Hand-over after the visit to the appliance retailer

They want a robot vacuum cleaner for homes with pets, where hair is the main complaint, followed by dust left along the walls. It is a premium product, at 100,000 a year. Cost counts less than cleaning and finish. Processes and suppliers are open.

What it must do:
- Clean hard floors and carpet, including along walls, on a path at least 230 mm wide.
- Pass under furniture with 110 mm of clearance. Length and width are at most 400 mm each, and mass at most 5 kg.
- Drive at 0.25 m/s or more and cross door sills of 15 mm.
- Deliver 20 W of suction power at the highest level, with about 130 W drawn from the battery.
- Run for one hour at the normal level.
- Hold 0.3 litres of dust. The owner empties it without tools and clears hair from the brush the same way.
- Find its own way round furnished rooms, stay off stairs, and push furniture with no more than 5 N before it reacts.
- Let the owner pick it up with one hand at the front.

What it must fit: their existing charging dock. This has two sprung pins 72 mm apart, which touch the robot's underside 9 mm above the floor and about 90 mm behind its front edge. The dock supplies 24.9 V at 1.5 A and sends a 38 kHz infrared signal, which the robot has to pick up from either side.

Environment: indoors, dry, with fine dust and long hair everywhere. It will be knocked and dragged over sills every day. Safety is to IEC 60335-1 and 60335-2-2, and they asked in particular about fire around the battery and fingers near moving parts.

# The design

**What the brief loads**

At 5 kg or less the robot weighs under 50 N; my mass budget is 4.3 kg, or 42 N. The hard cases are a 15 mm sill, hair in every bearing, a blocked mouth at full fan speed, and a lift by the front edge. Positions below are in mm from the wheel axis.

**Reaching the wall**

1. **Square nose on a round body.** A round body at the 400 mm limit could hold a 230 mm roller with its 32 mm of end housings only if the roller's axis lay 72 mm behind the front. The square nose takes a 256 mm roller, 42 mm behind the front. The price is a corner that sweeps about 240 mm from the turning centre, so the robot must back off a wall before it turns.

2. **A dropping blade for the last strip.** Spinning side brushes would add two drives and two more places for hair to wind. Instead a 262 mm rubber lip drops 10 mm to the floor, 14 mm behind the bumper's face, and drags dust out as the robot backs away. Two racks on one cross shaft keep it level. A 100 rpm gear motor turns pinions of 5.6 mm pitch radius, which gives 59 mm/s unloaded and a stroke of about 0.2 s.

**Hair and sills under the floor**

3. **Roller.** Three soft vanes and three bristle strips slide into an extruded ABS core. Bristles reach 1 mm below floor level and vanes 0.5 mm. Nine steel teeth stand in gaps of the brush, 1 mm off the core, and rake out hair. The cover comes off with two sliding latches, and the roller then drops out.

4. **Roller drive.** I allow 3 N of carpet drag at 19.5 mm, or 0.06 N m. The 545 motor gives 22 mN m × 5.24 × 0.85 = 0.098 N m at 1,300 rpm. Its gears sit in a closed, greased case, and the output wheel runs on two ball bearings.

5. **Ramps.** The chin starts 17 mm up and slopes at 35 degrees, so a 15 mm sill meets a ramp. Six skids carry the roller's mouth over it. The forks of the two support rollers stand only 2 mm off the floor, so they will rub on deep carpet.

**Wheels that climb without taking the bin's room**

6. **The gear case is the swing arm.** The motor lies on the pivot, 63 mm behind the axle. With the pivot ahead, the motor would reach about 8 mm into the bin. The cost is that a leading arm loses grip as it pulls. A swing of 19 degrees gives 63 × sin 19° = 20.5 mm of drop.

7. **Spring.** It pulls about 35 N on a 25 mm lever: 35 × 25 / 63 = 14 N at the tyre. That is less than the tyre's standing load, estimated at 16 N on the lighter side, so the body rests on its stops at a fixed height.

8. **Torque.** Three 4:1 stages give 64:1, and 8 mN m × 64 × 0.75 = 0.38 N m. Carpet drag at a quarter of the weight needs 42 / 4 / 2 × 0.038 = 0.20 N m per wheel. On a 15 mm sill the lever is √(38² − 23²) = 30 mm. With half the weight on one wheel that is 21 × 0.030 = 0.63 N m, against a 0.7 N m peak. At 5 kg it is 0.74 N m, so the driver's current limit must be set on the weighed robot.

**Air and dust in 97 mm of height**

9. **Bin between the wheels.** Air enters low through a funnel, climbs a ramp into a cyclone, and leaves through foam and felt to the fan at the right. The bin lifts out at a button, and a spring raises it 8 mm to the hand. The inlet passes under the dust floor, which costs capacity, so the floor steps down 27 mm where the air doesn't need the room.

10. **Fan.** An 80 W brushless motor turns a 51 mm impeller at 36,000 rpm, a tip speed of 96 m/s. The guard's gaps are 4.9 mm, and a sensor holds the fan off while the bin is out. The exhaust goes up, away from settled dust. Its right-hand louvres open only 11 × 4 × 7 = 308 mm², under half of the fan's 660 mm² eye. This stays open: the pressure loss has to be worked out and the louvres enlarged before release.

**Seeing, touching and docking**

11. **Cameras, not a laser turret.** A turret of about 20 mm on the 97 mm body would break the 110 mm limit. One camera looks at the ceiling and one ahead, with distance sensors and five cliff sensors.

12. **Two bumpers.** The low nose and the taller body behind it meet different furniture. Each bumper slides 3 mm on two springs, and its switches trip in the first millimetre.

13. **Dock.** Two nickel-plated bronze strips stand 9 mm above the floor. An infrared receiver in a post at each shoulder covers both sides.

14. **Energy.** Twelve 18650 cells give 21.6 V × 4 Ah = 86 Wh. They lie in two layers behind the bin, which balances the roller's motor in the nose.

**Making 100,000 a year**

- Covers, chassis, bin and gears are injection moulded. Most draw in two directions, with side cores only for ports, hooks and bores.
- Chassis, upper casing and battery hatch are ABS V0, and the fan housing is PC-ABS V0. Clear and infrared-passing parts are PC, except the acrylic camera window. Gear cases are glass-filled nylon.
- Meshing gears in the wheel and roller drives pair acetal with nylon. The blade's drive, which runs only briefly, has acetal pinions on each other and on ABS racks.
- Roller core and rear seal are cut from extrusions. Foams, felt and the blade's lip are die-cut. Tyres are pressed in natural rubber.
- The rim is painted; the window bead and fan cover are chrome-plated.
- Bought: motors, battery, bearings, switches, sensors, cameras, brush strips and screws.

**Cables**

- A trunk joins the main board to the front board. The pack has a 10 A fuse and the front board 3.15 A.
- Wheel leads enter near the pivots, where they move least. Leads from the chassis to the front board have service loops.

**Assembly and service**

1. Build wheel modules, fan, roller drive, bin and sensor deck as units.
2. Fit switch, support rollers, cliff sensors, contacts and ejector to the chassis.
3. Fit blade, funnel, roller drive and lower bumper, then the cross shaft and blade motor.
4. Fit roller and cover from below, then fan, wheel modules and main board from above.
5. Hold the finished covers 100 mm up, plug in six leads, lower them and screw from below.
6. Fit battery, hatch and bin.

The battery comes out after two screws. Wheel modules come out whole once the covers are off.

**Check against the brief**

The changes required below are not yet in the model: it still has the small grip recess and opening.

- Height 97 mm, length 348 mm, width 340 mm: met (limits 110, 400 and 400 mm).
- Mass: 4.3 kg estimated, of which motors and pack are about 1.35 kg. Met on estimate, to be weighed.
- Cleaning path: 256 mm against 230 mm, met in width. Nine gaps of 4.2 mm in the brush are cleaned by suction alone. Pick-up on hard floor and carpet is to be tested; if the forks drag too much, they must be raised.
- Along walls: to be tested. The blade serves only a wall that the nose meets; beside the robot the roller ends 41 mm short of the flank. That strip needs a side sweeper, or a route that meets every wall nose first.
- Speed: 80 rpm × π × 76 mm = 0.32 m/s against 0.25 m/s, met.
- 15 mm sill: to be tested. From rest even 10 mm needs a tyre friction of √(38² − 28²) / 28 = 0.92; 15 mm needs full speed and a tyre friction of about 0.8. A tyre with that grip has to be found, or the wheel enlarged.
- 20 W of suction: to be tested. It needs 25 % of the fan's input, through tight louvres.
- 130 W: fan 80 W and roller at most 1.38 A × 21.6 V = 30 W leave 20 W for wheels and boards. Hard climbing will exceed it briefly, unless the controller slows the fan. To be tested.
- One hour: not shown. The normal level must average less than 86 W, as the dock's 24.9 V can't fill six cells to 25.2 V. To be tested.
- Dust: met, with nothing to spare. Over a flat floor there is about 6,300 mm² × 32 mm = 0.2 litres below the cyclone's rim; 0.3 litres would fill the bin to its lid. The dust floor therefore steps down to the left of the cyclone and behind it, which adds 3,800 mm² × 27 mm = 0.1 litre and makes 0.3. The air's way to the filter also runs under this floor. Between the step and the ejector's dome it keeps 26 × 27 = 700 mm², more than the 515 mm² of the cyclone's outlet.
- Emptying and hair clearing without tools: met, by one button and three hand latches.
- Touch force: the springs and switches give 2 to 3 N at the trip point. Friction may add 1 N, so to be tested against 5 N. At full speed the last 2 mm pass in 6 ms, so the distance sensors must slow the robot first.
- Finding its way and staying off stairs: to be tested.
- One-handed lift: missed. Four screws tie the grip's surroundings to the sensor deck, but the recess is only 5.5 mm high inside and about 6 mm deep under its roof, too low for an adult's fingertip, and a robot held by too little can fall on a foot. Before release the recess and its opening must be enlarged to take an adult's fingers, with sizes from hand data; the camera window behind and the front camera below will have to make room.
- Dock fit: contact positions met (72 mm apart, 9 mm up, centred 89 mm behind the front); signal reception to be tested.
- IEC 60335: to be tested. The battery's bay and hatch are V0, but its foam pad still needs a flame grade. The roller's mouth is open to fingers, so the wheel-drop switches must stop it on a lift.
- Daily knocks, dust and hair: not shown; an endurance run is needed.
- Cost: not costed.

design.py (build123d, millimetres) builds the pieces and their assembly, and ends with product, the parts list, where each made piece names the folder of its shop programs. Its other words: bodies: what moves as one, the first standing still; joins: how the copies of a body hold; joints: a tree, each at 0 in the pose drawn; stops: copies that meet at the end of a range; couples: gears, screws, belts and cables; followers: pushed along until they touch; rolls: how it runs on the floor; springs: their two ends; cables: drawn only; order: each copy with the way it comes from, and how far; show: about six seconds of the product at work; along: threaded on before the wire is fixed; limbs: a latch, tab or flap that bends as part of its piece; yearly: how many are made in a year; spec: the ratings, loads, sizes and flows of such a product; drives: what moves each axis. Part 1 of 4:

FILE: design.py
"""Slim D-shaped robot vacuum cleaner. x is forward, y left, z up; the origin lies on the floor under the wheels' axis."""

import math
from functools import cache

from build123d import *


SIDES = (1, -1)  # left, right
WALL = 2.5  # covers
DRAFT = 0.6  # ribs, bosses and bores
PILOT, CLEAR, BOSS_D = 2.3, 3.2, 6.2  # for 2.9 mm thread-forming screws
SMALL_PILOT, SMALL_CLEAR, SMALL_BOSS_D = 1.7, 2.4, 5  # for 2.2 mm ones
PIN_SEAT = 2.97  # for 3 mm gear pins, which are shut in at both ends
SWITCH_PITCH, PLUNGER_TIP, PRESSED = 9.5, 8.9, 1  # subminiature microswitch: it trips 0.5 in

# Skin
BODY_R, HEIGHT, FRONT = 170, 97, 178
FLOOR, FLOOR_T = 10, 3
FLOOR_TOP = FLOOR + FLOOR_T
BOWL = [(9, 6.1, 159.8), (15, 5.3, 164), (28, 3, 167.3), (43, 0.6, 169.5), (60, 0, 170.3)]  # height, centre, radius
CHIN_Z, RAMP = 17, 35  # the chin, and all that hangs under the floor, meets a sill at this slope
SEAM = [(-200, 59), (69, 42), (90, 31), (200, 31)]  # between chassis and covers
SEAM_GAP = 0.3
LAP, DECK_SPLIT = [(27, 20), (27, 51), (13, 58), (12, 110)], 64  # between upper casing and nose cover
NOSE_HALF, NOSE_R, NOSE_X, CHIN_X, NOSE_Z = 166, 11, 174.5, 172.3, 46.3
NOSE_RAIL = [(10, 62), (62, 61), (80, 55.5), (98, 50.5), (135, 47.8), (180, 46.8)]
BROW = (137, 84, 37)  # the tall body's front corners: centre and radius
DECK_Z = 68.3
SHOULDER = [(5, 0), (31, 1.5), (60, 5.5), (87, 11), (112, 16.5), (138, 21.5), (159, 24.5), (185, 26.5)]  # the deck rises toward the nose
RIM_OUT = [(167, 0), (167, 30), (167, 60), (165, 77), (159, 92), (149, 104), (137, 114), (112, 131), (87, 145), (60, 157), (31, 165), (0, 168), (-43.5, 162.3), (-84, 145.5), (-118.8, 118.8), (-145.5, 84), (-162.3, 43.5), (-168, 0)]
RIM_IN = [(157, 0), (157, 29), (156.5, 57), (154, 72), (147, 85), (137, 95), (124, 103), (98, 115), (73, 123), (49, 129), (26, 133), (2, 134.5), (-33, 130.5), (-66, 117), (-93, 95), (-113, 66), (-124.5, 34), (-128, 0)]
RIM_CROWN = [(0, 0), (0.25, 0.36), (0.5, 0.66), (0.75, 0.88), (1, 1)]  # share of the width, share of the rise
DISH_WALL = [14, 14, 14, 14, 14, 13.5, 13, 12.5, 12, 11, 10.5, 10, 10, 9, 8, 7, 7, 7]  # its width at each point of the rim
DISH = (-150, 95.6, 3600)  # spherical top: x and height of its pole, radius
DOME = (-40, 96.5, 1800)  # bin lid, band and fan cover likewise
BIN_X, BIN_HALF, BIN_R = (-41, 59), 120, 24
BIN_MID = sum(BIN_X) / 2
BAND_Y, LID_Z = (-33, -45), 84
BUTTON_Y, BUTTON_TRAVEL = -48, 2.4
WINDOW_X, WINDOW_Z, WINDOW_TILT, CAMERA_AT = 107, 86, 3.5, 121
POST_AT, TURRET_Z = (103, 142.5), 65
KEYS, KEY_D = [(-112, 26), (-114, 0), (-112, -26)], 16
GRIP_HALF, GRIP_Z = 43, (85.5, 93.2)
VENT_X, VENT_SLOT, VENT_SINK = range(-31, 40, 7), (4, 7, 4), 0.6  # width, length and slant of a slot; depth of their field
REAR_WINDOW_X = -98
TAIL_X, TAIL_BULGE = -156, [(8, -168, 13), (56, -169, 62)]  # its roller; height, rear end and radius of the bulge
BUMP = 3  # travel of both bumpers
BUMPER_END, LOW_BUMPER_END, LOW_BUMPER_Z, LOW_BUMPER_CROWN, PANE_TOP = 143, 122, (22.5, 30.8), 28.4, 86

# Wheel modules, in their own frame: origin on the axle, z outward
WHEEL_D, WHEEL_W = 76, (135.3, 149.3)
AXLE_Z = WHEEL_D / 2
PINION_TEETH, GEAR_TEETH, SHIFT = 12, 48, 0.3
WHEEL_MODULES = (0.6, 0.7, 0.8)
STAGE = GEAR_TEETH / PINION_TEETH
GEAR_X = [-sum(WHEEL_MODULES[k:]) * (PINION_TEETH + GEAR_TEETH) / 2 for k in range(3)]  # motor, first and second gear
PIVOT_X = GEAR_X[0]
DROP = 19  # degrees of suspension swing
CASE_W, LID_W, HOUSING_W = 118, 132, (115.5, 134.5, 153.5)
WHEEL_WELL_W = HOUSING_W[2] - 1.8  # the inside of the arch and the edge of the floor's slot leave the tyre room for the pivot's play
CASE_EARS = [(PIVOT_X - 13, 13), (PIVOT_X - 13, -13), (13, 24.5), (13, -24.5)]
HOUSING_SCREWS = [(-79, 28), (39.5, 28)]
HOUSING_EARS, HOUSING_EAR_W, ARCH_EARS, ARCH_EAR_W, EAR_V, EAR_T = (52, -93), 120, (47.5, -49.5), 141.5, -8, 2.2  # four feet; the outer two stand in line with the tyre
SPRING_LUG, SPRING_POST, SPRING_POST_D, SPRING_W = (PIVOT_X, 25), (-8, 28), 3.9, 124.5
STOP_PEG, STOP_PLAY, WIRE_HOLE = (-20, 12), 0.35, (-71.5, 23)
DROP_SWITCH, DROP_SWITCH_W = (33.5, -12.9), 120.6
DROP_STOP = DROP_SWITCH[1] + PLUNGER_TIP - PRESSED  # where the striker lands when the wheel hangs

# Roller and its drive
ROLLER_X, ROLLER_Z, HEAD_HALF, CORE_HALF, ROLLER_AXLE = 136, 18.5, 144, 128, 6
BRISTLE_R, VANE_R, TUNNEL_R = ROLLER_Z + 1, ROLLER_Z + 0.5, ROLLER_Z + 2  # bristles and vanes bend on the floor by what they are longer than the axis is high
BRUSH_PITCH, BRUSH_GAP, BRUSH_CORE_GAP = 26, 4.2, 1  # the cover's bars and the cutter's teeth stand in the brush's gaps, so far off its core
BRUSH_GAPS = [BRUSH_PITCH * k for k in range(-4, 5)]
ROLLER_MOTOR, ROLLER_GEAR_ANGLE, ROLLER_MOTOR_ANGLE = (94, 31.2), -35, 33
ROLLER_TEETH = (40, 14, 22)  # first wheel, its pinion, idler and output
ROLLER_CASE_W, ROLLER_LID_W = 145, 157.3
ROLLER_CASE_SCREWS = [(86, 38.2), (141.6, 30.5)]
ROLLER_CASE_EARS = [(74.5, 149, 24), (117.5, 134, 39)]
COVER_X, SKID_Z, SKID_T = (104, 159.5), 2.5, 2.2
LATCH_AT, LATCH_TRAVEL, LATCH_TONGUE = (95, 86), 7, (3.4, 6)  # the latches open inward, across the way of travel; overlap and width of the tongue
DETENT_ARM, DETENT_X, DETENT_H = (-5, -15), -14, 0.5
HOOK_X, HOOK_Y, HOOK_Z, HOOK_T = (160.6, 163.4), (139, 144), FLOOR - 0.1, 2.2  # the pockets for the cover's front ears
HOOK_LEAD = 45  # ahead of its pocket a hook runs out into the chin at this slope, and shows a sill no step
CUTTER_PEGS, STAKE_D, STAKE_T = [(111.5, s * y) for y in (13, 91) for s in SIDES], 4.2, 0.9

CAN_385, CAN_545 = (27.7, 37.8, 10, 2.3, 8, 2.5), (35.8, 50, 13, 3.17, 12.5, 3)  # motors: can, length, boss, shaft, half the screws' distance, thread

# Edge blade
BLADE_X, BLADE_HALF, BLADE_Z, BLADE_STROKE = (160.4, 162.6), 136, (23, 35), 10
BLADE_MODULE, BLADE_TEETH, RACK_Y, SHAFT_AT = 0.8, 14, 72, (154.4, 51)
BLADE_PITCH_R = BLADE_MODULE * BLADE_TEETH / 2
BLADE_MOTOR = (SHAFT_AT[0] - 2 * BLADE_PITCH_R, RACK_Y + 5.5, SHAFT_AT[1])
BRACKET_AT, MESH_DEPTH = (146.5, 63.4), 2  # the shaft slides forward into mesh, and its brackets lock it there
CLAMP_SCREWS = [(BLADE_MOTOR[0] + s * 11.5, BLADE_MOTOR[1] + 9) for s in SIDES]
HALL_AT, BIN_HALL_AT = (151, 0, 42), (-51.5, 68, 18)  # the sensors that report the blade and the bin

# Bumper arms: x of the guide boss and height of the arm's underside
ARM_Y, ARM_W, ARM_T = 49, 20, 2.4
LOW_ARM, HIGH_ARM = (117, 41.6), (160, 65)
SPRING_SEAT, SPRING_L, SWITCH_BACK = 26, 18, 38.8  # behind the guide boss
YOKE_BAR, YOKE_FOOT = SWITCH_BACK + PLUNGER_TIP - PRESSED, (1.8, 12, 0.2)  # the bar's face, likewise; thickness and width of its foot, and its play over the deck
FLANGE_X, FLANGE_HALF = 167.8, 143  # stiffens the lower bumper

# Bin and fan
TUB_Y, TUB_TOP, CATCH_Z, FALSE_FLOOR = 110.5, 84.1, 79.5, 43
TUB_WALL, TUB_DRAFT, GASKET_T = 2.5, 0.8, 4
STEP_UNDER, STEP_WALL = FLOOR_TOP + TUB_WALL + 0.8, 1.5  # the lower part of the dust floor: its underside and its walls
LID_SEAT, LID_SKIRT, LID_GASKET_T = 85.5, 1.2, 2
LID_HOOKS, LID_LATCH = [(1, y, 14, 77, 74.8) for y in (-12, 76)], (-1, 43, 24, 70, 65.4)  # side of the bin, place along it, width, height of barb and tip
BARB_HALF, BARB_H, FLUTE_DEPTH, FLUTE_TOP = 4, 4.5, 5, 68.5  # the flute makes room for a finger under the lid's latch
BIN_OVER = 0.8  # the bin can be pushed so far past its catch
WELL_FLOOR = FLOOR_TOP - BIN_OVER
MAGNET_D, MAGNET_T = 4, 2
BIN_MAGNET = (BIN_X[0] + 2.2, BIN_HALL_AT[1], BIN_HALL_AT[2] + 2.7)
CATCH_Y, LUG_Y = (-54.6, -31.85), -33.2
EJECTOR_AT, EJECTOR_Z, EJECTOR_TRAVEL = (0, 6), (26, 29), 8
CYCLONE_AT, CYCLONE_R, CORE_SEAT, CORE_SPIGOT, CORE_EYE = (18, 37), 33, 68, 28.4, 13
FILTER_Y, FILTER_GUIDE = (-25.8, -11.2), -8.7
INLET_Y, INLET_Z, PORT_HALF = (3, 31), (22.7, 40.5), 32
FUNNEL_X, FUNNEL_SCREWS = 59.8, [(102, 42), (102, -42)]
FAN_Z, FAN_R, FAN_W, FAN_WALL = 45, 31, (34, 50.9, 104), 2.2
IMPELLER_D, IMPELLER_T, IMPELLER_BLADE_H = 51, 3, 6  # low blades on a thick disc, which stays flat at full speed
IMPELLER_BACK, IMPELLER_HUB = FAN_W[0] + 2.7 + IMPELLER_BLADE_H, (40.3, 48.1)  # the face that the blades stand on; both ends of the hub
FAN_MOUNTS = [(BIN_MID + s * 39, -77) for s in SIDES]
FAN_EYE, FAN_CHAMBER_Z, CHAMBER_NOTCHES = 14.5, 65.5, ((-63, -46, 57), (-76, -66, 48))  # notches for the leads, rear and front: y and sill

# Battery, boards, sensors and screws
BAY_X, BAY_HALF, BAY_TOP, PACK_H = (-121, -51), 59, 52.5, 40
TERMINALS, TERMINAL_Y, TERMINAL_Z = (-114, -105.5, -97), (62.3, 69.5), 33  # the pack plugs onto three blades (minus, thermistor, plus): x, y of blade and screw, seat
HATCH_SCREWS = [(sum(BAY_X) / 2, s * 66.5) for s in SIDES]
MAIN_BOARD = (-86, 60, 70, 118)  # x of the middle, height, length, width
DISPLAY_BOARD = (-92, 87, 60, 84)
FRONT_BOARD = (85, 68, 36, 180)
CPU_BOARD = (123, 72.5, 36, 66)
BOARD_T = 1.6
MAIN_HOLES = [(a * 29, b * 36) for a in SIDES for b in SIDES]
DISPLAY_HOLES = [(24, 37), (24, -37), (-6, 37), (-6, -37)]
FRONT_HOLES = [(a * 12, b * 84) for a in SIDES for b in SIDES] + [(12, 0)]
CPU_HOLES = [(a * 13, b * 28) for a in SIDES for b in SIDES]
MAIN_PLUGS = {"battery": ("left", -19), "left wheel": ("left", 2), "bin": ("left", 18), "switch": ("right", -26), "right wheel": ("right", -8), "fan": ("right", 13), "trunk": ("front", -49), "display": ("front", 20),
              "left sensor": ("rear", 24), "tail sensor": ("rear", 13), "right sensor": ("rear", -24)}  # edge, place along it
FRONT_PLUGS = {"right deck": ("front", -46), "link": ("front", -33), "left deck": ("front", 45)}
UNDER_PLUGS, PLUG_WINDOW = {"left floor": 58, "right floor": -58, "trunk": -71}, (13, 52, 78)  # y of the sockets under the front board; half length and y of the deck's windows for them
CPU_PLUGS, DISPLAY_PLUG = {"link": ("right", 0), "camera": ("front", 4)}, ("front", 0)
SENSOR_DECK_Z, PLATFORM_Z, WHEEL_WINDOW_Z = 62, 79, 77.4
DECK_SCREWS = [(x, s * 108) for x in (78, 128) for s in SIDES]
BODY_SCREWS = [(x, s * y, z) for x, y, z in ((-100, 100, 48), (-139, 42, 48), (70, 127, 52), (163.5, 150, 30)) for s in SIDES]
RIM_SCREWS = [(x, s * y, z) for x, y, z in ((-138, 58, DECK_Z), (-96, 116, DECK_Z), (90, 127, 81)) for s in SIDES]
PANEL_SCREWS = [(x, s * y, z) for x, y, z in ((-92, 56, PLATFORM_Z), (-58, 98, DECK_Z)) for s in SIDES]
BAND_SCREWS = [(BIN_MID + s * 34, -38.4) for s in SIDES]
FAN_COVER_SCREWS = [(BIN_MID + s * 39, -58) for s in SIDES]
CLIFF_SENSORS = [(x, s * y, 90) for x, y in ((152.5, 152.8), (60, 141)) for s in SIDES] + [(-143, 17, 0)]  # both front corners, ahead of both wheels, and the tail: place and heading
CLIFF_NOSE, CLIFF_TOP = (3.3, 2.5), 25  # half length and half width in the floor
RANGE_SENSORS = [(x, s * y, s * a) for x, y, a in ((157, 25, 0), (149, 88, 30)) for s in SIDES]
RANGE_EAR, CAMERA_X, BOARD_PAD_X, BOARD_PAD_T = -10, 152, -100, 12
REAR_SENSORS = [(-144, s * 72, s * 153) for s in SIDES]
CASTORS, CASTOR_D, FORK_SCREW = [(TAIL_X, 1), (92, -1)], 14, (13.5, 5.5)  # x, side of the screws
FORK_RUNNER, FORK_RUNNER_H, FORK_RUNNER_T = (8, 15.5, 21.8), 4.7, 1.6  # from the roller's axis: its heel, knee and toe
CONTACT_AT, CONTACT_SEAT = (76, 36), 16.5
POWER_SWITCH, POWER_SEAT = (-107, -83), FLOOR + 6
CORNER_PAD, PAD_X, PAD_HALF, SKIRT_Z = (158.8, 160.2), (152.6, 161.6), 3.8, 5  # its peg, its ends, half its width, its sole
TUFT_X, TUFT_Z, TUFT_D, TUFT_SPLAY = 155.6, 8.8, 2.4, 36
DECK_SEAT = SENSOR_DECK_Z + 3.5
PANEL_TIES, RIM_TIES = ([(x, s * y, DECK_SEAT) for s in SIDES] for x, y in ((136, 68), (140, 104)))  # screws that tie the fronts of panel and rim to the deck
GRIP_RIB, GRIP_RIB_Z, GRIP_BACK = [(162.2, 58), (160, 75), (153.5, 89)], 81, 161.1  # the beam under the rim that carries the grip


# Outlines. Each is a function of inset and height that gives a closed wire, so that one outline serves both faces of a wall.
def hull(*circles):
    """Counter-clockwise round circles (x, y, r), with tangents between them; r < 0 is a hollow corner."""

    def wire(inset=0, z=0):
        ring = [(Vector(x, y, z), r - inset) for x, y, r in circles]
        normals = []
        for (a, ra), (b, rb) in zip(ring, ring[1:] + ring[:1]):
            normals.append(math.atan2((b - a).Y, (b - a).X) - math.acos((ra - rb) / (b - a).length))
        spoke = lambda t: Vector(math.cos(t), math.sin(t))
        edges = []
        for k, (centre, r) in enumerate(ring):
            start, end = normals[k - 1], normals[k]
            sweep = (end - start) % math.tau if r > 0 else -((start - end) % math.tau)
            if abs(r) > 1e-6:
                edges.append(Edge.make_three_point_arc(*(centre + spoke(start + sweep * f) * r for f in (0, 0.5, 1))))
            after, r_after = ring[(k + 1) % len(ring)]
            edges.append(Edge.make_line(centre + spoke(end) * r, after + spoke(end) * r_after))
        return Wire(edges)

    return wire


def polygon(*points):
    """Through corners (x, y) or (x, y, radius)."""
    area = sum(a[0] * b[1] - b[0] * a[1] for a, b in zip(points, points[1:] + points[:1]))
    points = points if area > 0 else points[::-1]

    def wire(inset=0, z=0):
        circles = []
        for before, here, after in zip(points[-1:] + points[:-1], points, points[1:] + points[:1]):
            u, v = (Vector(here[:2]) - Vector(before[:2])).normalized(), (Vector(after[:2]) - Vector(here[:2])).normalized()
            turn = math.copysign(1, u.cross(v).Z)
            r = turn * max(here[2] - turn * inset, 0.2) if len(here) > 2 else 0
            centre = Vector(here[:2]) + Vector(-u.Y - v.Y, u.X + v.X) * ((inset + r) / (1 + u.dot(v)))
            circles.append((centre.X, centre.Y, r))
        return hull(*circles)(0, z)

    return wire


def both_sides(*half):
    return polygon(*half, *[(p[0], -p[1], *p[2:]) for p in reversed(half)])


def rect(x0, x1, y0, y1, *r):
    return polygon((x0, y0, *r), (x1, y0, *r), (x1, y1, *r), (x0, y1, *r))


def disc(x, y, d):
    return lambda inset=0, z=0: Wire.make_circle(d / 2 - inset, Plane((x, y, z)))


def strip(a, b, t):
    n = (Vector(b) - Vector(a)).normalized().cross(Vector(0, 0, t / 2))
    return polygon(*[(p.X, p.Y) for p in (Vector(a) + n, Vector(b) + n, Vector(b) - n, Vector(a) - n)])


def closed_curve(half):
    """A smooth ring through the points of its left half, from the nose to the tail."""
    ring = [Vector(p) for p in half] + [Vector(x, -y, z) for x, y, z in half[-2:0:-1]]
    plan = RIM_OUT + [(x, -y) for x, y in RIM_OUT[-2::-1]]
    steps = [0]
    for a, b in zip(plan, plan[1:]):
        steps.append(steps[-1] + math.dist(a, b))
    return Wire([Edge.make_spline(ring, periodic=True, parameters=steps)])


def rim_edge(insets, z):
    """The rim's inner edge, drawn in by one inset or by one for each point."""
    ring = [(RIM_IN[1][0], -RIM_IN[1][1]), *RIM_IN, (RIM_IN[-2][0], -RIM_IN[-2][1])]
    insets = insets if isinstance(insets, list) else [insets] * len(RIM_IN)
    points = []
    for a, p, b, inset in zip(ring, ring[1:], ring[2:], insets):
        along = ((Vector(p) - Vector(a)).normalized() + (Vector(b) - Vector(p)).normalized()).normalized()
        points.append((p[0] - along.Y * inset, p[1] + along.X * inset, z))
    return closed_curve(points)


# Features
def slope(degrees):
    return math.tan(math.radians(degrees))


def polar(r, degrees, about=(0, 0)):
    return about[0] + r * math.cos(math.radians(degrees)), about[1] + r * math.sin(math.radians(degrees))


def stack(outline, *levels):
    """A solid through (height, inset) levels of one outline."""
    return Solid.make_loft([outline(inset, z) for z, inset in levels], ruled=True)


def prism(outline, z0, z1, inset=0):
    return Solid.extrude(Face(outline(inset, z0)), (0, 0, z1 - z0))


def taper(outline, z0, z1, draft=DRAFT, inset=0):
    """True to size at z0, and narrower toward z1; wider if the draft is negative."""
    return stack(outline, (z0, inset), (z1, inset + abs(z1 - z0) * slope(draft)))


def pin(x, y, d, z0, z1):
    return prism(disc(x, y, d), z0, z1)


def block(x0, x1, y0, y1, z0, z1):
    return prism(rect(x0, x1, y0, y1), z0, z1)


def rib(a, b, top, root, t=1.4):
    return taper(strip(a, b, t), top, root, -DRAFT)


def boss(x, y, top, root, d=BOSS_D):
    return taper(disc(x, y, d), top, root, -DRAFT)


def pilot(x, y, top, floor, d=PILOT):
    """A cored screw hole with a lead-in."""
    way = math.copysign(1, floor - top)
    return stack(disc(x, y, d), (top - way * 0.1, -0.45), (top + way * 0.35, 0), (floor, abs(floor - top) * slope(DRAFT)))


def across(outline, y0, y1, inset=0):
    """An outline in x and z, extruded along y."""
    return Plane.XZ * prism(outline, -y0, -y1, inset)


def below(profile, lift=0, half=260):
    """All that lies under a side profile of straight lines."""
    line = [(x, z + lift) for x, z in profile]
    return across(polygon((-half, -60), (half, -60), (half, line[-1][1]), *line[-2:0:-1], (line[0][0], line[0][1]), (-half, line[0][1] - 0.1)), -half, half)


def turned(*profile):
    """A profile (radius, height) revolved about z."""
    return Solid.revolve(Plane.XZ * Face(polygon(*profile)()), 360, Axis.Z)


def under_sphere(sphere, lift=0):
    x, top, r = sphere
    axis, swing = Axis((x, 0, top + lift - r), (0, 1, 0)), math.degrees(400 / r)
    arc = [Vector(x, y, top + lift - r + math.sqrt(r * r - y * y)) for y in (-220, 0, 220)]
    corners = [arc[2], Vector(x, 220, -40), Vector(x, -220, -40), arc[0]]
    face = Face(Wire([Edge.make_three_point_arc(*arc), *[Edge.make_line(a, b) for a, b in zip(corners, corners[1:])]]))
    return Solid.revolve(face.rotate(axis, -swing), 2 * swing, axis)


def on_sphere(sphere, x, y):
    return sphere[1] - ((x - sphere[0]) ** 2 + y * y) / (2 * sphere[2])


def cut(*tools):
    add(list(tools), mode=Mode.SUBTRACT)


def keep(tool):
    add(tool, mode=Mode.INTERSECT)


def gear(module, teeth, z0, z1, shift=0, phase=0):
    """Involute spur teeth of 20 degrees, with backlash for moulded wheels; a tooth points to phase."""
    pitch, pressure = module * teeth / 2, math.radians(20)
    base, tip, root = pitch * math.cos(pressure), pitch + module * (1 + shift), pitch - module * (1.25 - shift)
    involute = lambda a: math.tan(a) - a
    half = lambda r: math.degrees((math.pi / 2 + 2 * shift * math.tan(pressure) - 0.14) / teeth + involute(pressure) - involute(math.acos(min(base / r, 1))))
    foot, edges = max(root, base), []
    for k in range(teeth):
        mid = phase + 360 * k / teeth
        up, down = ([polar(r, mid + s * half(r)) for r in (foot, (foot + tip) / 2, tip)] for s in (-1, 1))
        start, end, following = polar(root, mid - half(foot)), polar(root, mid + half(foot)), polar(root, mid + 360 / teeth - half(foot))
        edges += [Edge.make_three_point_arc(*up), Edge.make_line(up[2], down[2]), Edge.make_three_point_arc(*down[::-1]), Edge.make_line(end, following)]
        if foot > root:
            edges += [Edge.make_line(start, up[0]), Edge.make_line(down[0], end)]
    return Solid.extrude(Face(Wire(edges)).translate((0, 0, z0)), (0, 0, z1 - z0))


# Skin
def nose_plan(front):
    return both_sides((20, 153), (88, NOSE_HALF - 1, 100), (front, NOSE_HALF, NOSE_R))


def tower_plan():
    x, y, r = BROW
    return hull((0, 0, BODY_R + 0.3), (x, -y, r), (x, y, r))


def shoulder_curve(lift=0):
    return Edge.make_spline([(x, DECK_Z + z + lift) for x, z in SHOULDER], [(1, 0), (1, 0.06)])


@cache
def shoulder_z(x):
    if x <= SHOULDER[0][0]:
        return DECK_Z
    return shoulder_curve().find_intersection_points(Edge.make_line((x, 0), (x, 120)))[0].Y


def under_curve(curve, half=260):
    a, b = curve.position_at(0), curve.position_at(1)
    corners = [b, Vector(half, b.Y), Vector(half, -60), Vector(-half, -60), Vector(-half, a.Y), a]
    face = Face(Wire([curve, *[Edge.make_line(p, q) for p, q in zip(corners, corners[1:])]]))
    return Plane.XZ * Solid.extrude(face.translate((0, 0, -half)), (0, 0, 2 * half))


def under_shoulder(lift=0):
    return under_curve(shoulder_curve(lift))


def tower(inset=0):
    return taper(tower_plan(), 28, 104, 1, inset)


def over_chin(inset=0):
    foot = CHIN_X - (CHIN_Z - FLOOR) / slope(RAMP)
    return across(polygon((-200, FLOOR), (foot, FLOOR), polar(40, RAMP, (foot, FLOOR)), (200, 70), (-200, 70)), -200, 200, inset)


@cache
def chassis_skin(inset=0):
    """The lower body: round bowl, square nose with its chin, and the bulge over the tail roller, which flares into the bowl."""
    with BuildPart() as skin:
        add(Solid.make_loft([disc(x, 0, 2 * r)(inset * (1.2 if z < 20 else 1), z) for z, x, r in BOWL]))
        add(stack(nose_plan(CHIN_X), (FLOOR - 2, inset + 0.8), (50, inset - 0.6)))
        add(Solid.make_loft([hull((x + r, 0, r), (x + r + 30, 0, r + 21))(inset, z) for z, x, r in TAIL_BULGE], ruled=True))
        keep(over_chin(inset))
    return skin.part


def post_recess(side, grow=0):
    return taper(disc(POST_AT[0], side * POST_AT[1], 14.6 + 2 * grow), TURRET_Z - grow, 110, -1)


@cache
def cover_skin(inset=0):
    """The upper body: tall round body, low nose with its side rails, and the two turrets."""
    with BuildPart() as nose:
        add(taper(nose_plan(NOSE_X), 24 - inset, 70, 1, inset))
        keep(under_curve(Edge.make_spline([(x, z - inset) for x, z in NOSE_RAIL])))
        top = max(nose.faces(), key=lambda f: f.center().Z * (f.area > 9000))
        fillet([e for e in top.edges() if e.center().X > 25], 6.5 - inset)
        cut(taper(both_sides((40, 151), (190, 152.5)), NOSE_Z - inset, 75, -25, -inset * 0.65))
    with BuildPart() as skin:
        add(tower(inset))
        keep(under_shoulder(-inset))
        cut(block(BUMPER_END + 8, 200, -200, 200, 20, 43))
        add(nose.part)
        for s in SIDES:
            turret = taper(hull((POST_AT[0] - 1, s * (POST_AT[1] - 1), 10.5), (62, s * 145, 10)), 40, 80, 1.5, inset)
            add(turret & below([(-100, 72), (76, 71), (93, TURRET_Z), (200, TURRET_Z)], -inset - 0.4))
        cut(*[post_recess(s, inset) for s in SIDES])
    return skin.part


def platform(inset=0):
    return taper(rect(-131, -46, -84, 84, 14), DECK_Z - 1 - 2 * inset, PLATFORM_Z - inset, 5, inset)


def behind_lap(gap):
    """The upper casing's share of the covers: its deck reaches further forward than its wall."""
    return across(polygon((-200, LAP[0][1]), *LAP, (-200, LAP[-1][1])), -200, 200, gap) + (tower(5.5 + gap) & block(0, DECK_SPLIT - gap, -200, 200, 40, 110))


def bin_plan(y0=-BIN_HALF, y1=BIN_HALF):
    r0, r1 = (BIN_R if abs(y) > 100 else 2.5 for y in (y0, y1))
    return polygon((BIN_X[0], y0, r0), (BIN_X[1], y0, r0), (BIN_X[1], y1, r1), (BIN_X[0], y1, r1))


@cache
def cover_shell():
    with BuildPart() as shell:
        add(cover_skin())
        cut(cover_skin(WALL))
        cut(below(SEAM, SEAM_GAP))
    return shell.part


def rear_window_room(grow=0):
    """The notch for the rear window: its ends lean toward the tail."""
    return across(polygon((-200, 40), (REAR_WINDOW_X + 4, 40), (REAR_WINDOW_X - 4, DECK_Z - WALL), (-200, DECK_Z - WALL)), -200, 200, -grow)


def make_rear_window():
    with BuildPart() as window:
        add(tower())
        cut(tower(WALL), below(SEAM, SEAM_GAP))
        keep(rear_window_room(-0.1))
    return window.part


def sensor_seat(x, y, angle, ear):
    return polar(ear, angle, (x, y))


def catch_bridge():
    return rect(BIN_X[0] - 1.5, BIN_X[1] + 1.5, -66, BAND_Y[0] - 0.6)


def wheel_window(side):
    """The wheel modules reach through the deck, under the rim."""
    return polygon(*[(x, side * y, 3) for x, y in ((-89, 113), (48.5, 113), (48.5, 141), (38, 154.5), (-36, 154.5), (-50, 141), (-85, 141), (-89, 136))])


def make_upper_casing():
    mid, z_bridge = BIN_MID, CATCH_Z - 2
    display = [(DISPLAY_BOARD[0] + x, y) for x, y in DISPLAY_HOLES]
    ears = [sensor_seat(*place, -7) for place in REAR_SENSORS]
    posts = [p for p in BODY_SCREWS if p[0] < 0]
    with BuildPart() as casing:
        add(cover_shell())
        keep(behind_lap(0.15))
        cut(rear_window_room() - tower(WALL + 1))
        add(platform())  # room for the main board's plugs
        cut(platform(WALL), block(-133, -45, -86, 86, 60, DECK_Z - WALL))
        add([rib((BOARD_PAD_X + d, -12), (BOARD_PAD_X + d, 12), MAIN_BOARD[1] + BOARD_T + BOARD_PAD_T - 2, PLATFORM_Z - 1) for d in (-3, 3)])  # press on the board's pad
        add(taper(bin_plan(), 83.5, DECK_Z - 1, -1, -2.4) & under_sphere(DISH, -WALL - 0.2) - under_shoulder(-1))  # collar round the bin
        cut(stack(bin_plan(), (60, -0.7), (CATCH_Z - 1, -0.5), (100, -0.73)), *[taper(wheel_window(s), WHEEL_WINDOW_Z, 60, -DRAFT) for s in SIDES])
        add([prism(catch_bridge(), z_bridge, CATCH_Z), block(mid - 14, mid + 14, -BIN_HALF - 1.5, -BIN_HALF + 3, z_bridge, CATCH_Z)])  # carry the bin's catch and the fan cover
        add([rib((mid + s * 6.9, -62), (mid + s * 6.9, -35), CATCH_Z + 4, CATCH_Z - 1) for s in SIDES] + [rib((mid - 7, -64.5), (mid + 7, -64.5), CATCH_Z + 5, CATCH_Z - 1, 1.8)])
        add([boss(x, y, z, DECK_Z - 1) for x, y, z in posts] + [boss(x, y, DISPLAY_BOARD[1], PLATFORM_Z - 1) for x, y in display] + [boss(x, y, DECK_Z + 5.2, DECK_Z - 1, SMALL_BOSS_D) for x, y in ears])
        cut(*[pilot(x, y, z, DECK_Z - WALL) for x, y, z in posts], *[pilot(x, y, DISPLAY_BOARD[1], PLATFORM_Z - 0.5) for x, y in display], *[pilot(x, y, DECK_Z - WALL, DECK_Z + 3.8, SMALL_PILOT) for x, y in ears])
        cut(*[pin(x, y, CLEAR, z - 3, z + 1) for x, y, z in RIM_SCREWS[:4] + PANEL_SCREWS], *[pin(x, y, CLEAR, z_bridge - 1, CATCH_Z + 1) for x, y in BAND_SCREWS + FAN_COVER_SCREWS])
        cut(*[pin(mid + s * 13, BUTTON_Y, 3.3, z_bridge - 1, CATCH_Z + 1) for s in SIDES], prism(rect(-62, -52, -12, 12, 2), 74, 82))  # button guides, display cable
    return casing.part


def nose_opening():
    return both_sides((50, 100), (86, 100, 8), (98, 114, 8), (116, 109, 8), (130, 102, 8), (200, 102))


RIM_PAD = 3.4  # thickness under the rim's front screws


def make_nose_cover():
    posts = [p for p in BODY_SCREWS if p[0] > 0]
    with BuildPart() as cover:
        add(cover_shell())
        cut(behind_lap(-0.15))
        cut(prism(nose_opening(), 66, 110) & block(DECK_SPLIT - 5, 200, -140, 140, 60, 120), across(polygon((BUMPER_END - BUMP - 0.2, NOSE_Z), (200, NOSE_Z), (200, 110), (BUMPER_END - BUMP - 0.8, 110)), -135, 135))
        add([boss(x, y, z, 90) & under_shoulder(-1) if x < 100 else boss(x, y, z, NOSE_Z - 1) for x, y, z in posts] + [boss(x, y, SENSOR_DECK_Z, 95) & under_shoulder(-1) for x, y in DECK_SCREWS])
        add([taper(disc(x, y, 9.5), z, z - RIM_PAD) for x, y, z in RIM_SCREWS[4:]])
        cut(*[taper(disc(x, y, 6.5), z - RIM_PAD, z - 7, -DRAFT) for x, y, z in RIM_SCREWS[4:]])  # spot faces
        cut(*[pilot(x, y, z, shoulder_z(x) - 2.5 if x < 100 else NOSE_Z - WALL) for x, y, z in posts], *[pilot(x, y, SENSOR_DECK_Z, shoulder_z(x) - 2.5) for x, y in DECK_SCREWS])
        cut(*[pin(x, y, BOSS_D + 2, 80, 100) for x, y, _ in RIM_TIES])
        cut(*[pin(x, y, CLEAR, z - 6, z + 1) for x, y, z in RIM_SCREWS[4:]], *[pin(POST_AT[0], s * POST_AT[1], 9, TURRET_Z - WALL - 0.5, TURRET_Z + 1) for s in SIDES])
    return cover.part


def rim_ring(share, rise=None, inset=0, sink=0):
    """A ring on the rim, a share of the way from its outer edge to its inner one; without a rise it lies on the deck."""
    points = []
    for outer, inner in zip(RIM_OUT, RIM_IN):
        x, y, _ = Vector(outer) + (Vector(inner) - Vector(outer)) * (share + inset / math.dist(outer, inner))
        lip = shoulder_z(outer[0]) + 2
        points.append((x, y, shoulder_z(x) + 0.2 if rise is None else max(lip + (HEIGHT - lip) * rise - sink, shoulder_z(x) + 0.3)))
    return closed_curve(points)


@cache
def rim_shell():
    top = [rim_ring(share, rise) for share, rise in RIM_CROWN]
    under = [rim_ring(0, inset=2.5)] + [rim_ring(share, rise, 1.4 * (1 - share), 4.1 - 1.3 * share) for share, rise in RIM_CROWN[1:]]
    lip = rim_ring(0, inset=-0.08)
    faces = [*Shell.make_loft(top).faces(), *Shell.make_loft(under).faces()]
    for a, b in ((lip, top[0]), (lip, under[0]), (top[-1], under[-1])):
        faces += Shell.make_loft([a, b], ruled=True).faces()
    return Solid(Shell(faces)).fix()


@cache
def rim_under(x, y):
    """Height of the rim's underside at a place."""
    return min(p.Z for p, _ in rim_shell().find_intersection_points(Axis((x, y, 0), (0, 0, 1))))


def make_rim():
    half = [*GRIP_RIB, RIM_TIES[0][:2]]
    spine = [(x, -y) for x, y in half[::-1]] + half
    beam = lambda inset=0, z=0: Wire.make_polygon([(*p, z) for p in spine], close=False).offset_2d(0.85 - inset, closed=True)
    with BuildPart() as grip:  # takes a hand's lift to the deck
        add([taper(beam, GRIP_RIB_Z, 100, -DRAFT), *[boss(x, y, z, 100) for x, y, z in RIM_TIES]])
        add([rib((RIM_IN[0][0] + 0.6, y), (GRIP_RIB[0][0], y), GRIP_Z[1] - 0.1, 100) for y in range(-36, 37, 18)])  # lie on the pocket's roof
        keep(under_shoulder(2.4))
    with BuildPart() as rim:
        add([rim_shell(), grip.part])
        for x, y, z in RIM_SCREWS:
            lean = Vector(x, y).normalized() * 0.68
            roof = Plane((x, y, rim_under(x, y) + 1.3), z_dir=(lean.X, lean.Y, 1)) * block(-20, 20, -20, 20, -40, 0)
            add(boss(x, y, z, 100) & roof)
        cut(*[pilot(x, y, z, rim_under(x, y) - 0.6) for x, y, z in RIM_SCREWS], *[pilot(x, y, z, z + 22) for x, y, z in RIM_TIES])
    return rim.part


def dish_wall(out=0):
    """The flared wall of the dish, moved outward by out."""
    top, foot = HEIGHT - 0.4, 82
    levels = top + 3, foot - 6
    return Solid.make_loft([rim_edge([1.9 - out + (w - 1.9) * (top - z) / (top - foot) for w in DISH_WALL], z) for z in levels], ruled=True)


def window_plan():
    return both_sides((-35, 37, 20), (14, 61, 30), (35, 54, 17))


WINDOW_SEAT = Location((WINDOW_X, 0, WINDOW_Z), (0, WINDOW_TILT, 0))


def vent_middle(x):
    return 128.3 - (x - 4) ** 2 / 380


def vent_plan(x, side):
    width, length, slant = VENT_SLOT
    return polygon(*[(u, side * (vent_middle(u) + b * length / 2), 0.6) for a, b in ((-1, -1), (1, -1), (1, 1), (-1, 1)) for u in [x + (a * width + b * slant) / 2]])


def vent_field(side):
    """The sunken field of the louvres."""
    ends, reach = (VENT_X[0] - 6, VENT_X[-1] + 6), VENT_SLOT[1] / 2 + 0.6
    inner, outer = ([(x, side * (vent_middle(x) + way * reach), 80) for x in (ends[0], sum(ends) / 2, ends[1])] for way in (-1, 1))
    outline = Wire([Edge.make_three_point_arc(*inner), Edge.make_line(inner[2], outer[2]), Edge.make_three_point_arc(*outer[::-1]), Edge.make_line(outer[0], inner[0])])
    return Solid.extrude(Face(outline), (0, 0, 20))


def make_top_panel():
    with BuildPart() as panel:
        add(dish_wall(2.9))
        keep(Solid.extrude(Face(rim_edge(0.1, 70)), (0, 0, HEIGHT - 70.4)))
        cut(under_sphere(DISH, -WALL), dish_wall() - under_sphere(DISH))
        add(WINDOW_SEAT * taper(window_plan(), -0.9, -3.6, 5, -2.6))  # ledge for the window
        cut(WINDOW_SEAT * taper(window_plan(), -1.8, 6, -5, -0.1), WINDOW_SEAT * taper(window_plan(), -8, 0, 5, 3.2))
        cut(taper(bin_plan(), 80, 100, -DRAFT, -0.5), across(polygon((144, GRIP_Z[0]), (160, GRIP_Z[0]), (160, GRIP_Z[1]), (153.3, GRIP_Z[1]), (153.3, 100), (144, 100)), -GRIP_HALF, GRIP_HALF))
        cut(*[vent_field(s) & dish_wall(VENT_SINK) - under_sphere(DISH, -VENT_SINK) for s in SIDES])
        cut(*[taper(vent_plan(x, s), 84, 100, -DRAFT) for x in VENT_X for s in SIDES])  # exhaust louvres beside the bin
        cut(*[Pos(x, y, on_sphere(DISH, x, y)) * turned((KEY_D / 2 - 1.1, -0.35), (KEY_D / 2 - 0.1, -0.35), (KEY_D / 2 + 0.1, 1), (KEY_D / 2 - 1.3, 1)) for x, y in KEYS])  # rings round the touch keys
        add([boss(x, y, z, on_sphere(DISH, x, y) - 1.2) for x, y, z in PANEL_SCREWS + PANEL_TIES])
        cut(*[pilot(x, y, z, on_sphere(DISH, x, y) - WALL) for x, y, z in PANEL_SCREWS + PANEL_TIES])
    return panel.part


def make_window_bead():
    with BuildPart() as bead:
        add(stack(window_plan(), (-1.7, 0), (0.9, 0.1), (1.6, 0.8)))
        cut(stack(window_plan(), (-2, 1.5), (0.3, 1.55), (0.31, 2.8), (1.1, 2.8), (1.7, 2.2)))
    return bead.part


def make_camera_window():
    with BuildPart() as window:
        add(taper(window_plan(), -1.7, 0.25, 1, 1.65))
    return window.part


def make_camera_bezel():
    """Hides the boards under the clear window; the lens looks through its eye."""
    x = CAMERA_AT - WINDOW_X
    with BuildPart() as bezel:
        add([taper(window_plan(), -5.1, -3.6, 1, -1), taper(disc(x, 0, 35), -3.6, -2.2, 20)])
        cut(Pos(x, 0, 0) * turned((0, -6), (7.2, -6), (7.2, -4), (10.5, -3.6), (10.7, -3), (15, -2.2), (15, 0), (0, 0)))  # the eye, with its step
        cut(Pos(x, 0, 0) * turned((23.2, -4.1), (24.4, -4.1), (24.6, -3), (23, -3)) & prism(window_plan(), -5, 0, 3.4))  # the ring round it
    return bezel.part


@cache
def bin_cap(inset=0):
    """The low dome that bin lid, band and fan cover form together."""
    with BuildPart() as cap:
        add(taper(bin_plan(), LID_Z - 5, 100, 1, inset - 0.1))
        keep(under_sphere(DOME, -inset))
        fillet([e for e in cap.edges() if e.bounding_box().min.Z > LID_Z and e.length > 20 and max(abs(e.center().Y) - 90, abs(e.center().X - BIN_MID) - 40) > 0], 4.6 - inset)
    return cap.part


def button_plan():
    return polygon(*[(BIN_MID + x, BUTTON_Y + y, 3) for x, y in ((-20, 0), (-14, -10.5), (14, -10.5), (20, 0), (14, 10.5), (-14, 10.5))])


def band_plan():
    y0, y1, m = BAND_Y[0] - 0.5, BAND_Y[1], BIN_MID
    return polygon((m - 60, y0), (m - 60, y1), (m - 25, y1, 2), (m - 15.5, BUTTON_Y - 13.5, 4), (m + 15.5, BUTTON_Y - 13.5, 4), (m + 25, y1, 2), (m + 60, y1), (m + 60, y0))


def make_band():
    with BuildPart() as band:
        add(bin_cap())
        cut(bin_cap(WALL), block(-60, 80, -130, 130, 60, CATCH_Z))
        keep(taper(band_plan(), CATCH_Z, 100))
        add([boss(x, y, CATCH_Z, 100) & bin_cap(1) for x, y in BAND_SCREWS] + [rib((BAND_SCREWS[0][0], -35.2), (BAND_SCREWS[1][0], -35.2), CATCH_Z + 4.2, 100, 1.2) & bin_cap(1)])  # the rib holds the catch down
        cut(taper(button_plan(), 90, 100, -DRAFT, -0.25), *[pilot(x, y, CATCH_Z, 91) for x, y in BAND_SCREWS])
    return band.part


def make_fan_cover():
    with BuildPart() as cover:
        add(bin_cap())
        cut(bin_cap(WALL), block(-60, 80, -130, 130, 60, CATCH_Z), block(-60, 80, BAND_Y[1] + 2, 130, 60, 110), taper(band_plan(), CATCH_Z - 1, 100, -DRAFT, -0.15))
        add([boss(x, y, CATCH_Z, 100) & bin_cap(1) for x, y in FAN_COVER_SCREWS])
        cut(*[pilot(x, y, CATCH_Z, 90) for x, y in FAN_COVER_SCREWS])
    return cover.part


def beside_tub(way, y0, y1, z0, z1):
    """The room of the lid's tabs, ahead of the tub or behind it."""
    face = BIN_MID + way * (BIN_X[1] - BIN_MID - LID_SKIRT)
    return taper(rect(*sorted((face, face + way * 30)), y0, y1), z0, z1)


def make_bin_lid():
    """Two hooks at its front are its hinge; a finger pulls the long latch at its rear off the barb, and the lid swings up and comes away."""
    with BuildPart() as lid:
        add(bin_cap())
        keep(taper(rect(-60, 80, BAND_Y[0], 130), LID_Z, 100, 1))
        cut(bin_cap(WALL) & taper(rect(-60, 80, BAND_Y[0] + WALL, 130), LID_Z - 1, 100, 1))
        cut(prism(bin_plan(BAND_Y[0]), LID_Z - 1, LID_SEAT, LID_SKIRT))  # seat for the gasket
        for way, y, width, barb, tip in [*LID_HOOKS, LID_LATCH]:
            add(beside_tub(way, y - width / 2, y + width / 2, LID_Z, tip) & prism(rect(*BIN_X, y - width, y + width), tip - 1, LID_Z, -0.2))
            cut(Plane.YZ * prism(rect(y - BARB_HALF - 0.4, y + BARB_HALF + 0.4, barb, barb + BARB_H + 0.4, 0.4), BIN_MID + way * 45, BIN_MID + way * 55))
        seat = CORE_SEAT + CORE_EYE + 0.3
        add(taper(disc(*CYCLONE_AT, 8.6), seat, 93.5, -1) - taper(disc(*CYCLONE_AT, 6.2), seat - 0.3, 92, 1))  # holds the cyclone down by its core, round the screw's head
    return lid.part


def post_bore():
    return turned((0, -WALL - 1), (3, -WALL - 1), (3, 0.3), (2.8, 12), (2.4, 15), (2.2, 22.8), (0, 22.8))


def make_shoulder_post():
    with BuildPart() as post:  # body, neck and cap
        add(turned((0, -WALL), (4.45, -WALL), (4.45, 0), (7.1, 0), (6.7, 15.5, 3.5), (3.6, 17.5, 0.8), (3.6, 20.6, 0.5), (4.4, 21.6, 0.5), (4.4, 24.5, 1), (0, 24.5)))
        cut(post_bore())
    return post.part


def arm_plan(x, y, front):
    return rect(x - SPRING_SEAT, front, y - ARM_W / 2, y + ARM_W / 2)


def yoke(x, y, z):
    """Reaches round a switch and holds it pressed; the first millimetre of a bump lets it go."""
    bar = x - YOKE_BAR
    return prism(rect(bar - 3, x - SPRING_SEAT + 3, y - 13.3, y + 13.3, 1.5), z, z + ARM_T) - prism(rect(bar, x - SPRING_SEAT, y - 10.7, y + 10.7, 0.5), z - 1, z + ARM_T + 1)


def yoke_foot(x, y, z):
    """Slides on the sensor deck, so that a push on the cap can't tip the bumper, and carries the bar's face on below the plunger"""
    bar, (thickness, width, play) = x - YOKE_BAR, YOKE_FOOT
    return taper(rect(bar - thickness, bar, y - width / 2, y + width / 2), z, SENSOR_DECK_Z + play)


def arm_slots(x, y, z):
    """The guide slot, and the spring's window with its tongue."""
    seat = x - SPRING_SEAT
    window = polygon((seat - 3, y - 3.2), (seat + SPRING_L, y - 3.2), (seat + SPRING_L, y - 1.6), (seat + SPRING_L - 5, y - 1.2), (seat + SPRING_L - 5, y + 1.2), (seat + SPRING_L, y + 1.6), (seat + SPRING_L, y + 3.2), (seat - 3, y + 3.2))
    return [prism(rect(x - 3, x + 3 + BUMP, y - 3.25, y + 3.25, 2.9), z - 1, z + ARM_T + 1), prism(window, z - 1, z + ARM_T + 1)]


def bumper_reach():
    """All that lies ahead of the upper bumper's two ends."""
    return across(polygon((BUMPER_END, NOSE_Z + 0.5), (200, NOSE_Z + 0.5), (200, 110), (BUMPER_END + 0.7, 110)), -140, 140)


def weld_step():
    """The window's inner half stands up into the cap: a step joint for the ultrasonic weld"""
    return taper(tower_plan(), PANE_TOP, PANE_TOP + 1.2, 3, 1.8)


def make_front_window():
    x, z = HIGH_ARM
    with BuildPart() as window:
        add([tower(-0.3) & block(0, 200, -140, 140, NOSE_Z, PANE_TOP), weld_step()])
        keep(bumper_reach())
        cut(stack(tower_plan(), (NOSE_Z, WALL + 0.2), (z + ARM_T / 2, WALL + 0.56), (PANE_TOP + 2, WALL + 0.35)))
        add([prism(arm_plan(x, s * ARM_Y, BROW[0] + BROW[2] - 2), z, z + ARM_T) for s in SIDES] + [block(x - SPRING_SEAT, BROW[0] + BROW[2] - 2, -3, 3, z, z + ARM_T)] + [part(x, y, z) for y in (ARM_Y, 0, -ARM_Y) for part in (yoke, yoke_foot)])
        cut(*[tool for s in SIDES for tool in arm_slots(x, s * ARM_Y, z)])
    return window.part


def make_upper_bumper():
    """The cap on the front window; its top slides under the rim."""
    under_rim = Solid.extrude(Face(closed_curve([(x - 0.3, y, PANE_TOP) for x, y in RIM_OUT])), (0, 0, 15))
    with BuildPart() as bumper:
        add(tower(-0.3))
        keep(under_shoulder(-0.4))
        chamfer([e for e in bumper.edges() if e.bounding_box().min.Z > 80 and e.center().X > 150], 1.8)
        keep(bumper_reach() & block(0, 200, -140, 140, PANE_TOP, 110))
        cut(tower(WALL - 0.1) & under_shoulder(-0.4 - WALL), weld_step(), under_rim)
    return bumper.part


def make_lower_bumper():
    (x, z), (z0, z1) = LOW_ARM, LOW_BUMPER_Z
    plan = nose_plan(FRONT - 2.8)
    step = polygon((176, z1), (169.8, z1), (169.6, z - 1), (166.4, z + ARM_T), (x, z + ARM_T), (x, z), (165.4, z), (167.5, z - 2), (167.7, z1 - ARM_T), (176, z1 - ARM_T))
    with BuildPart() as bumper:
        add(stack(plan, (z0, -1.7), (z0 + 1.2, -2.7), (LOW_BUMPER_CROWN, -2.8), (z1 - 1.5, -2.7), (z1, -1.9)))
        cut(stack(plan, (z0 - 1, -0.45), (LOW_BUMPER_CROWN, -0.3), (z1 + 1, -0.4)))
        keep(across(polygon((LOW_BUMPER_END + 2, z0 - 1), (200, z0 - 1), (200, z1 + 1), (LOW_BUMPER_END + 0.5, z1 + 1), (LOW_BUMPER_END, z1 - 2)), -200, 200))
        add(prism(rect(FLANGE_X, 176.2, -FLANGE_HALF, FLANGE_HALF, 0.5), LOW_BUMPER_CROWN, z1))
        for s in SIDES:
            add([across(step, s * ARM_Y - ARM_W / 2, s * ARM_Y + ARM_W / 2) & taper(arm_plan(x - 20, s * ARM_Y, 190), z1 - ARM_T, z + ARM_T + 1, DRAFT, 0.01), prism(arm_plan(x, s * ARM_Y, x + 12), z, z + ARM_T, 0.15), yoke(x, s * ARM_Y, z)])
            cut(*arm_slots(x, s * ARM_Y, z))
    return bumper.part


# Chassis
def tunnel_plan(r):
    """The roller's housing in x and z: round above, and open to the floor."""
    return hull((ROLLER_X, ROLLER_Z, r), (ROLLER_X, -180, r + 3))

def tunnel_body(wall):
    body = across(tunnel_plan(TUNNEL_R + wall), -160, 160)
    return body & taper(rect(100, 170, -HEAD_HALF + (5.2 if wall else -1), HEAD_HALF + 0.6 + wall), FLOOR - 1 + 2 * (wall > 0), 60)


def bay(wall):
    return taper(rect(*BAY_X, -BAY_HALF, BAY_HALF, 3), FLOOR - 1 + 2 * (wall > 0), BAY_TOP + wall, 1, -wall - 0.7)


def screw_tower(x, y, z, wall):
    return taper(disc(x, y, 6.6 + 2 * wall), z - 2 + wall, FLOOR - 1 + 2 * (wall > 0), -0.8)


def castor_dome(x, wall):
    return taper(rect(x - 8.2, x + 8.2, -7, 7, 1), FLOOR - 1 + 2 * (wall > 0), CASTOR_D + 1.2 + wall, 2, -wall)


def fork_screws():
    return [(x + way * FORK_SCREW[0], s * FORK_SCREW[1]) for x, way in CASTORS for s in SIDES]


def switch_mount(x, y, seat, root):
    """A peg and a screw boss for a microswitch whose holes lie at x, on either side of y."""
    a, b = y - SWITCH_PITCH / 2, y + SWITCH_PITCH / 2
    return [boss(x, a, seat, root, 3.6), pin(x, a, 2.2, seat, seat + 3), boss(x, b, seat, root, SMALL_BOSS_D - 0.4), rib((x, a), (x, b), seat - 0.3, root)]


def bumper_switches(arm):
    return [(arm[0] - SWITCH_BACK, y, arm[1] + ARM_T / 2 - 3.2) for y in ([ARM_Y, -ARM_Y] + [0] * (arm is HIGH_ARM))]


def arm_mount(arm, y, root, boss_root):
    """Guide boss, spring post and the rib that the spring lies on."""
    x, z = arm
    seat = x - SPRING_SEAT
    return [pin(x, y, 6, z - 0.3, z + ARM_T + 0.2), boss(x, y, z - 0.1, boss_root), rib((x, y - 5), (x, y + 5), z - 0.1, boss_root), rib((seat - 1.2, y - 2.6), (seat - 1.2, y + 2.6), z + ARM_T + 1.5, root, 2.3), rib((seat - 1.2, y), (seat + 14, y), z + ARM_T / 2 - 2.9, root)]


def well_plan():
    return polygon((BIN_X[0] + 0.5, BAND_Y[0] + 0.3, 3), (BIN_X[1] - 0.5, BAND_Y[0] + 0.3, 3), (BIN_X[1] - 0.5, TUB_Y + 0.9, 9), (BIN_X[0] + 0.5, TUB_Y + 0.9, 9))


def latch_slot(side):
    x, y = LATCH_AT
    return rect(x - 3.2, x + 3.2, *sorted((side * (y + 6), side * (y - 6 - LATCH_TRAVEL))), 2.9)


def detent(x, y, z, grow=0):
    """The ridge on a latch's spring arm, or its notch in the floor."""
    h = DETENT_H + grow
    return Plane.YZ * prism(polygon((y - h - 0.8, z - 0.5), (y + h + 0.8, z - 0.5), (y + 0.3, z + h), (y - 0.3, z + h)), x - 1 - 4 * grow, x + 1 + 4 * grow)


def cliff_nose():
    length, width = CLIFF_NOSE
    return rect(-length, length, -width, width, 0.8)


def bumper_notch():
    return rect(166, 180, -FLANGE_HALF - 0.4, FLANGE_HALF + 0.4)


def hook_pocket(side):
    return taper(rect(HOOK_X[0] - 0.9, HOOK_X[1], *sorted(side * y for y in HOOK_Y)), HOOK_Z, FLOOR_TOP + 3, -DRAFT)


def ear_recess(side):
    return taper(rect(ROLLER_X + TUNNEL_R - 1, HOOK_X[0] - 0.5, *sorted(side * y for y in HOOK_Y)), FLOOR + HOOK_T + 0.2, FLOOR - 1, -DRAFT)


def cover_hook(side):
    """A skid under the chin, whose heel carries an ear of the roller's cover."""
    sole, heel, knee, top = HOOK_Z - HOOK_T, HOOK_X[0] + 1, HOOK_X[1] + 1, CHIN_Z - 0.5
    knee_z = sole + (knee - heel) * slope(RAMP)
    ramp = polygon((HOOK_X[0], FLOOR + 0.5), (HOOK_X[0] + 0.06, sole), (heel, sole), (knee, knee_z), (knee + (top - knee_z) / slope(HOOK_LEAD), top))
    return across(ramp, -150, 150) & taper(rect(150, 175, *sorted((side * (HOOK_Y[0] - 1.8), side * (HOOK_Y[1] + 1.8)))), CHIN_Z + 1, 5)


def switch_pocket(wall):
    """The master switch lies sunk in it, out of reach of what passes under the floor."""
    x, y = POWER_SWITCH
    return taper(rect(x - 12.5, x + 12.5, y - 9.5, y + 9.5, 2), POWER_SEAT + wall, FLOOR - 1 + 2 * (wall > 0), -2, -wall)


def terminal_pocket(wall):
    return taper(rect(TERMINALS[0] - 5.5, TERMINALS[-1] + 5.5, BAY_HALF - 4, TERMINAL_Y[0] + 3.6, 1), TERMINAL_Z - 2 + wall, FLOOR - 1 + 2 * (wall > 0), -1, -wall)


def bin_guides(root):
    """Ribs in the well that hold the tub against both gaskets."""
    ribs = [rib((BIN_X[0] - 0.3, y), (BIN_X[0] + 4, y), 63, root) for y in (-15, 75)] + [rib((x, TUB_Y + 1.7), (x, TUB_Y - 3), 63, root) for x in (-12, 30)]
    room = stack(rect(*BIN_X, BAND_Y[0], TUB_Y + 1.37), (root - 0.5, 2.18), (58, 1.53), (63.5, 0.3))
    return [guide - room for guide in ribs]


def tunnel_bosses():
    """Place, top and hole depth of the bosses that stand on the roller's housing."""
    return [(*BRACKET_AT[:1], s * BRACKET_AT[1], SHAFT_AT[1], 9) for s in SIDES] + [(x, y, SHAFT_AT[1] - 1, 8.4) for x, y in CLAMP_SCREWS] + [(ROLLER_CASE_EARS[1][0], -ROLLER_CASE_EARS[1][1], ROLLER_CASE_EARS[1][2], 8.2)]


def module_feet(side):
    return [(x, side * w, AXLE_Z + EAR_V) for ears, w in ((HOUSING_EARS, HOUSING_EAR_W), (ARCH_EARS, ARCH_EAR_W)) for x in ears]


def floor_bosses():
    """Place and top of the bosses that stand on the floor and take a screw from above."""
    return (module_feet(1) + module_feet(-1) + [(x, y, FAN_Z - 3) for x, y in FAN_MOUNTS] + [(x, y, 30) for x, y in FUNNEL_SCREWS] + [(ROLLER_CASE_EARS[0][0], -ROLLER_CASE_EARS[0][1], ROLLER_CASE_EARS[0][2])]
            + [(x, TERMINAL_Y[1], TERMINAL_Z) for x in TERMINALS] + [(*EJECTOR_AT, EJECTOR_Z[1] + EJECTOR_TRAVEL)])


def fan_chamber(root):
    """Two walls lead the fan's air up over the right wheel's housing to the louvres, and shut its noise in."""
    walls = []
    for x, (y0, y1, sill) in zip((BIN_X[0] + 0.6, BIN_X[1] - 0.6), CHAMBER_NOTCHES):
        walls.append(rib((x, BAND_Y[0] - 0.5), (x, 0.9 - HOUSING_W[0]), FAN_CHAMBER_Z, root, 1.2) - taper(rect(x - 5, x + 5, y0, y1), sill, FAN_CHAMBER_Z + 1, -2))
    return walls


def bulkheads(root):
    """Walls that stiffen the floor."""
    walls = [((BIN_X[0] + 0.6, -112.7), (BIN_X[1] - 0.6, -112.7), 24), ((BIN_X[1], 70), (113, 70), 19), ((BIN_X[1], -70), (113, -70), 19)]
    for s in SIDES:
        walls += [((BIN_MID + s * 49.6, -FAN_W[1] + 1.1), (BIN_MID + s * 38, -FAN_W[1] + 1.1), FAN_Z + 2)]  # keeps the fan on its mounts
        walls += [((BAY_X[1] + 1.5, s * 30), (BIN_X[0] - 0.3, s * 30), 40), ((-92, s * (BAY_HALF + 2)), (-92, s * 112), 22), ((BAY_X[0] - 2, s * 25), (-151, s * 25), 30), ((BAY_X[0] - 2, s * 56), (-139, s * 56), 30)]
    return [rib(a, b, top, root, 1.6) for a, b, top in walls]
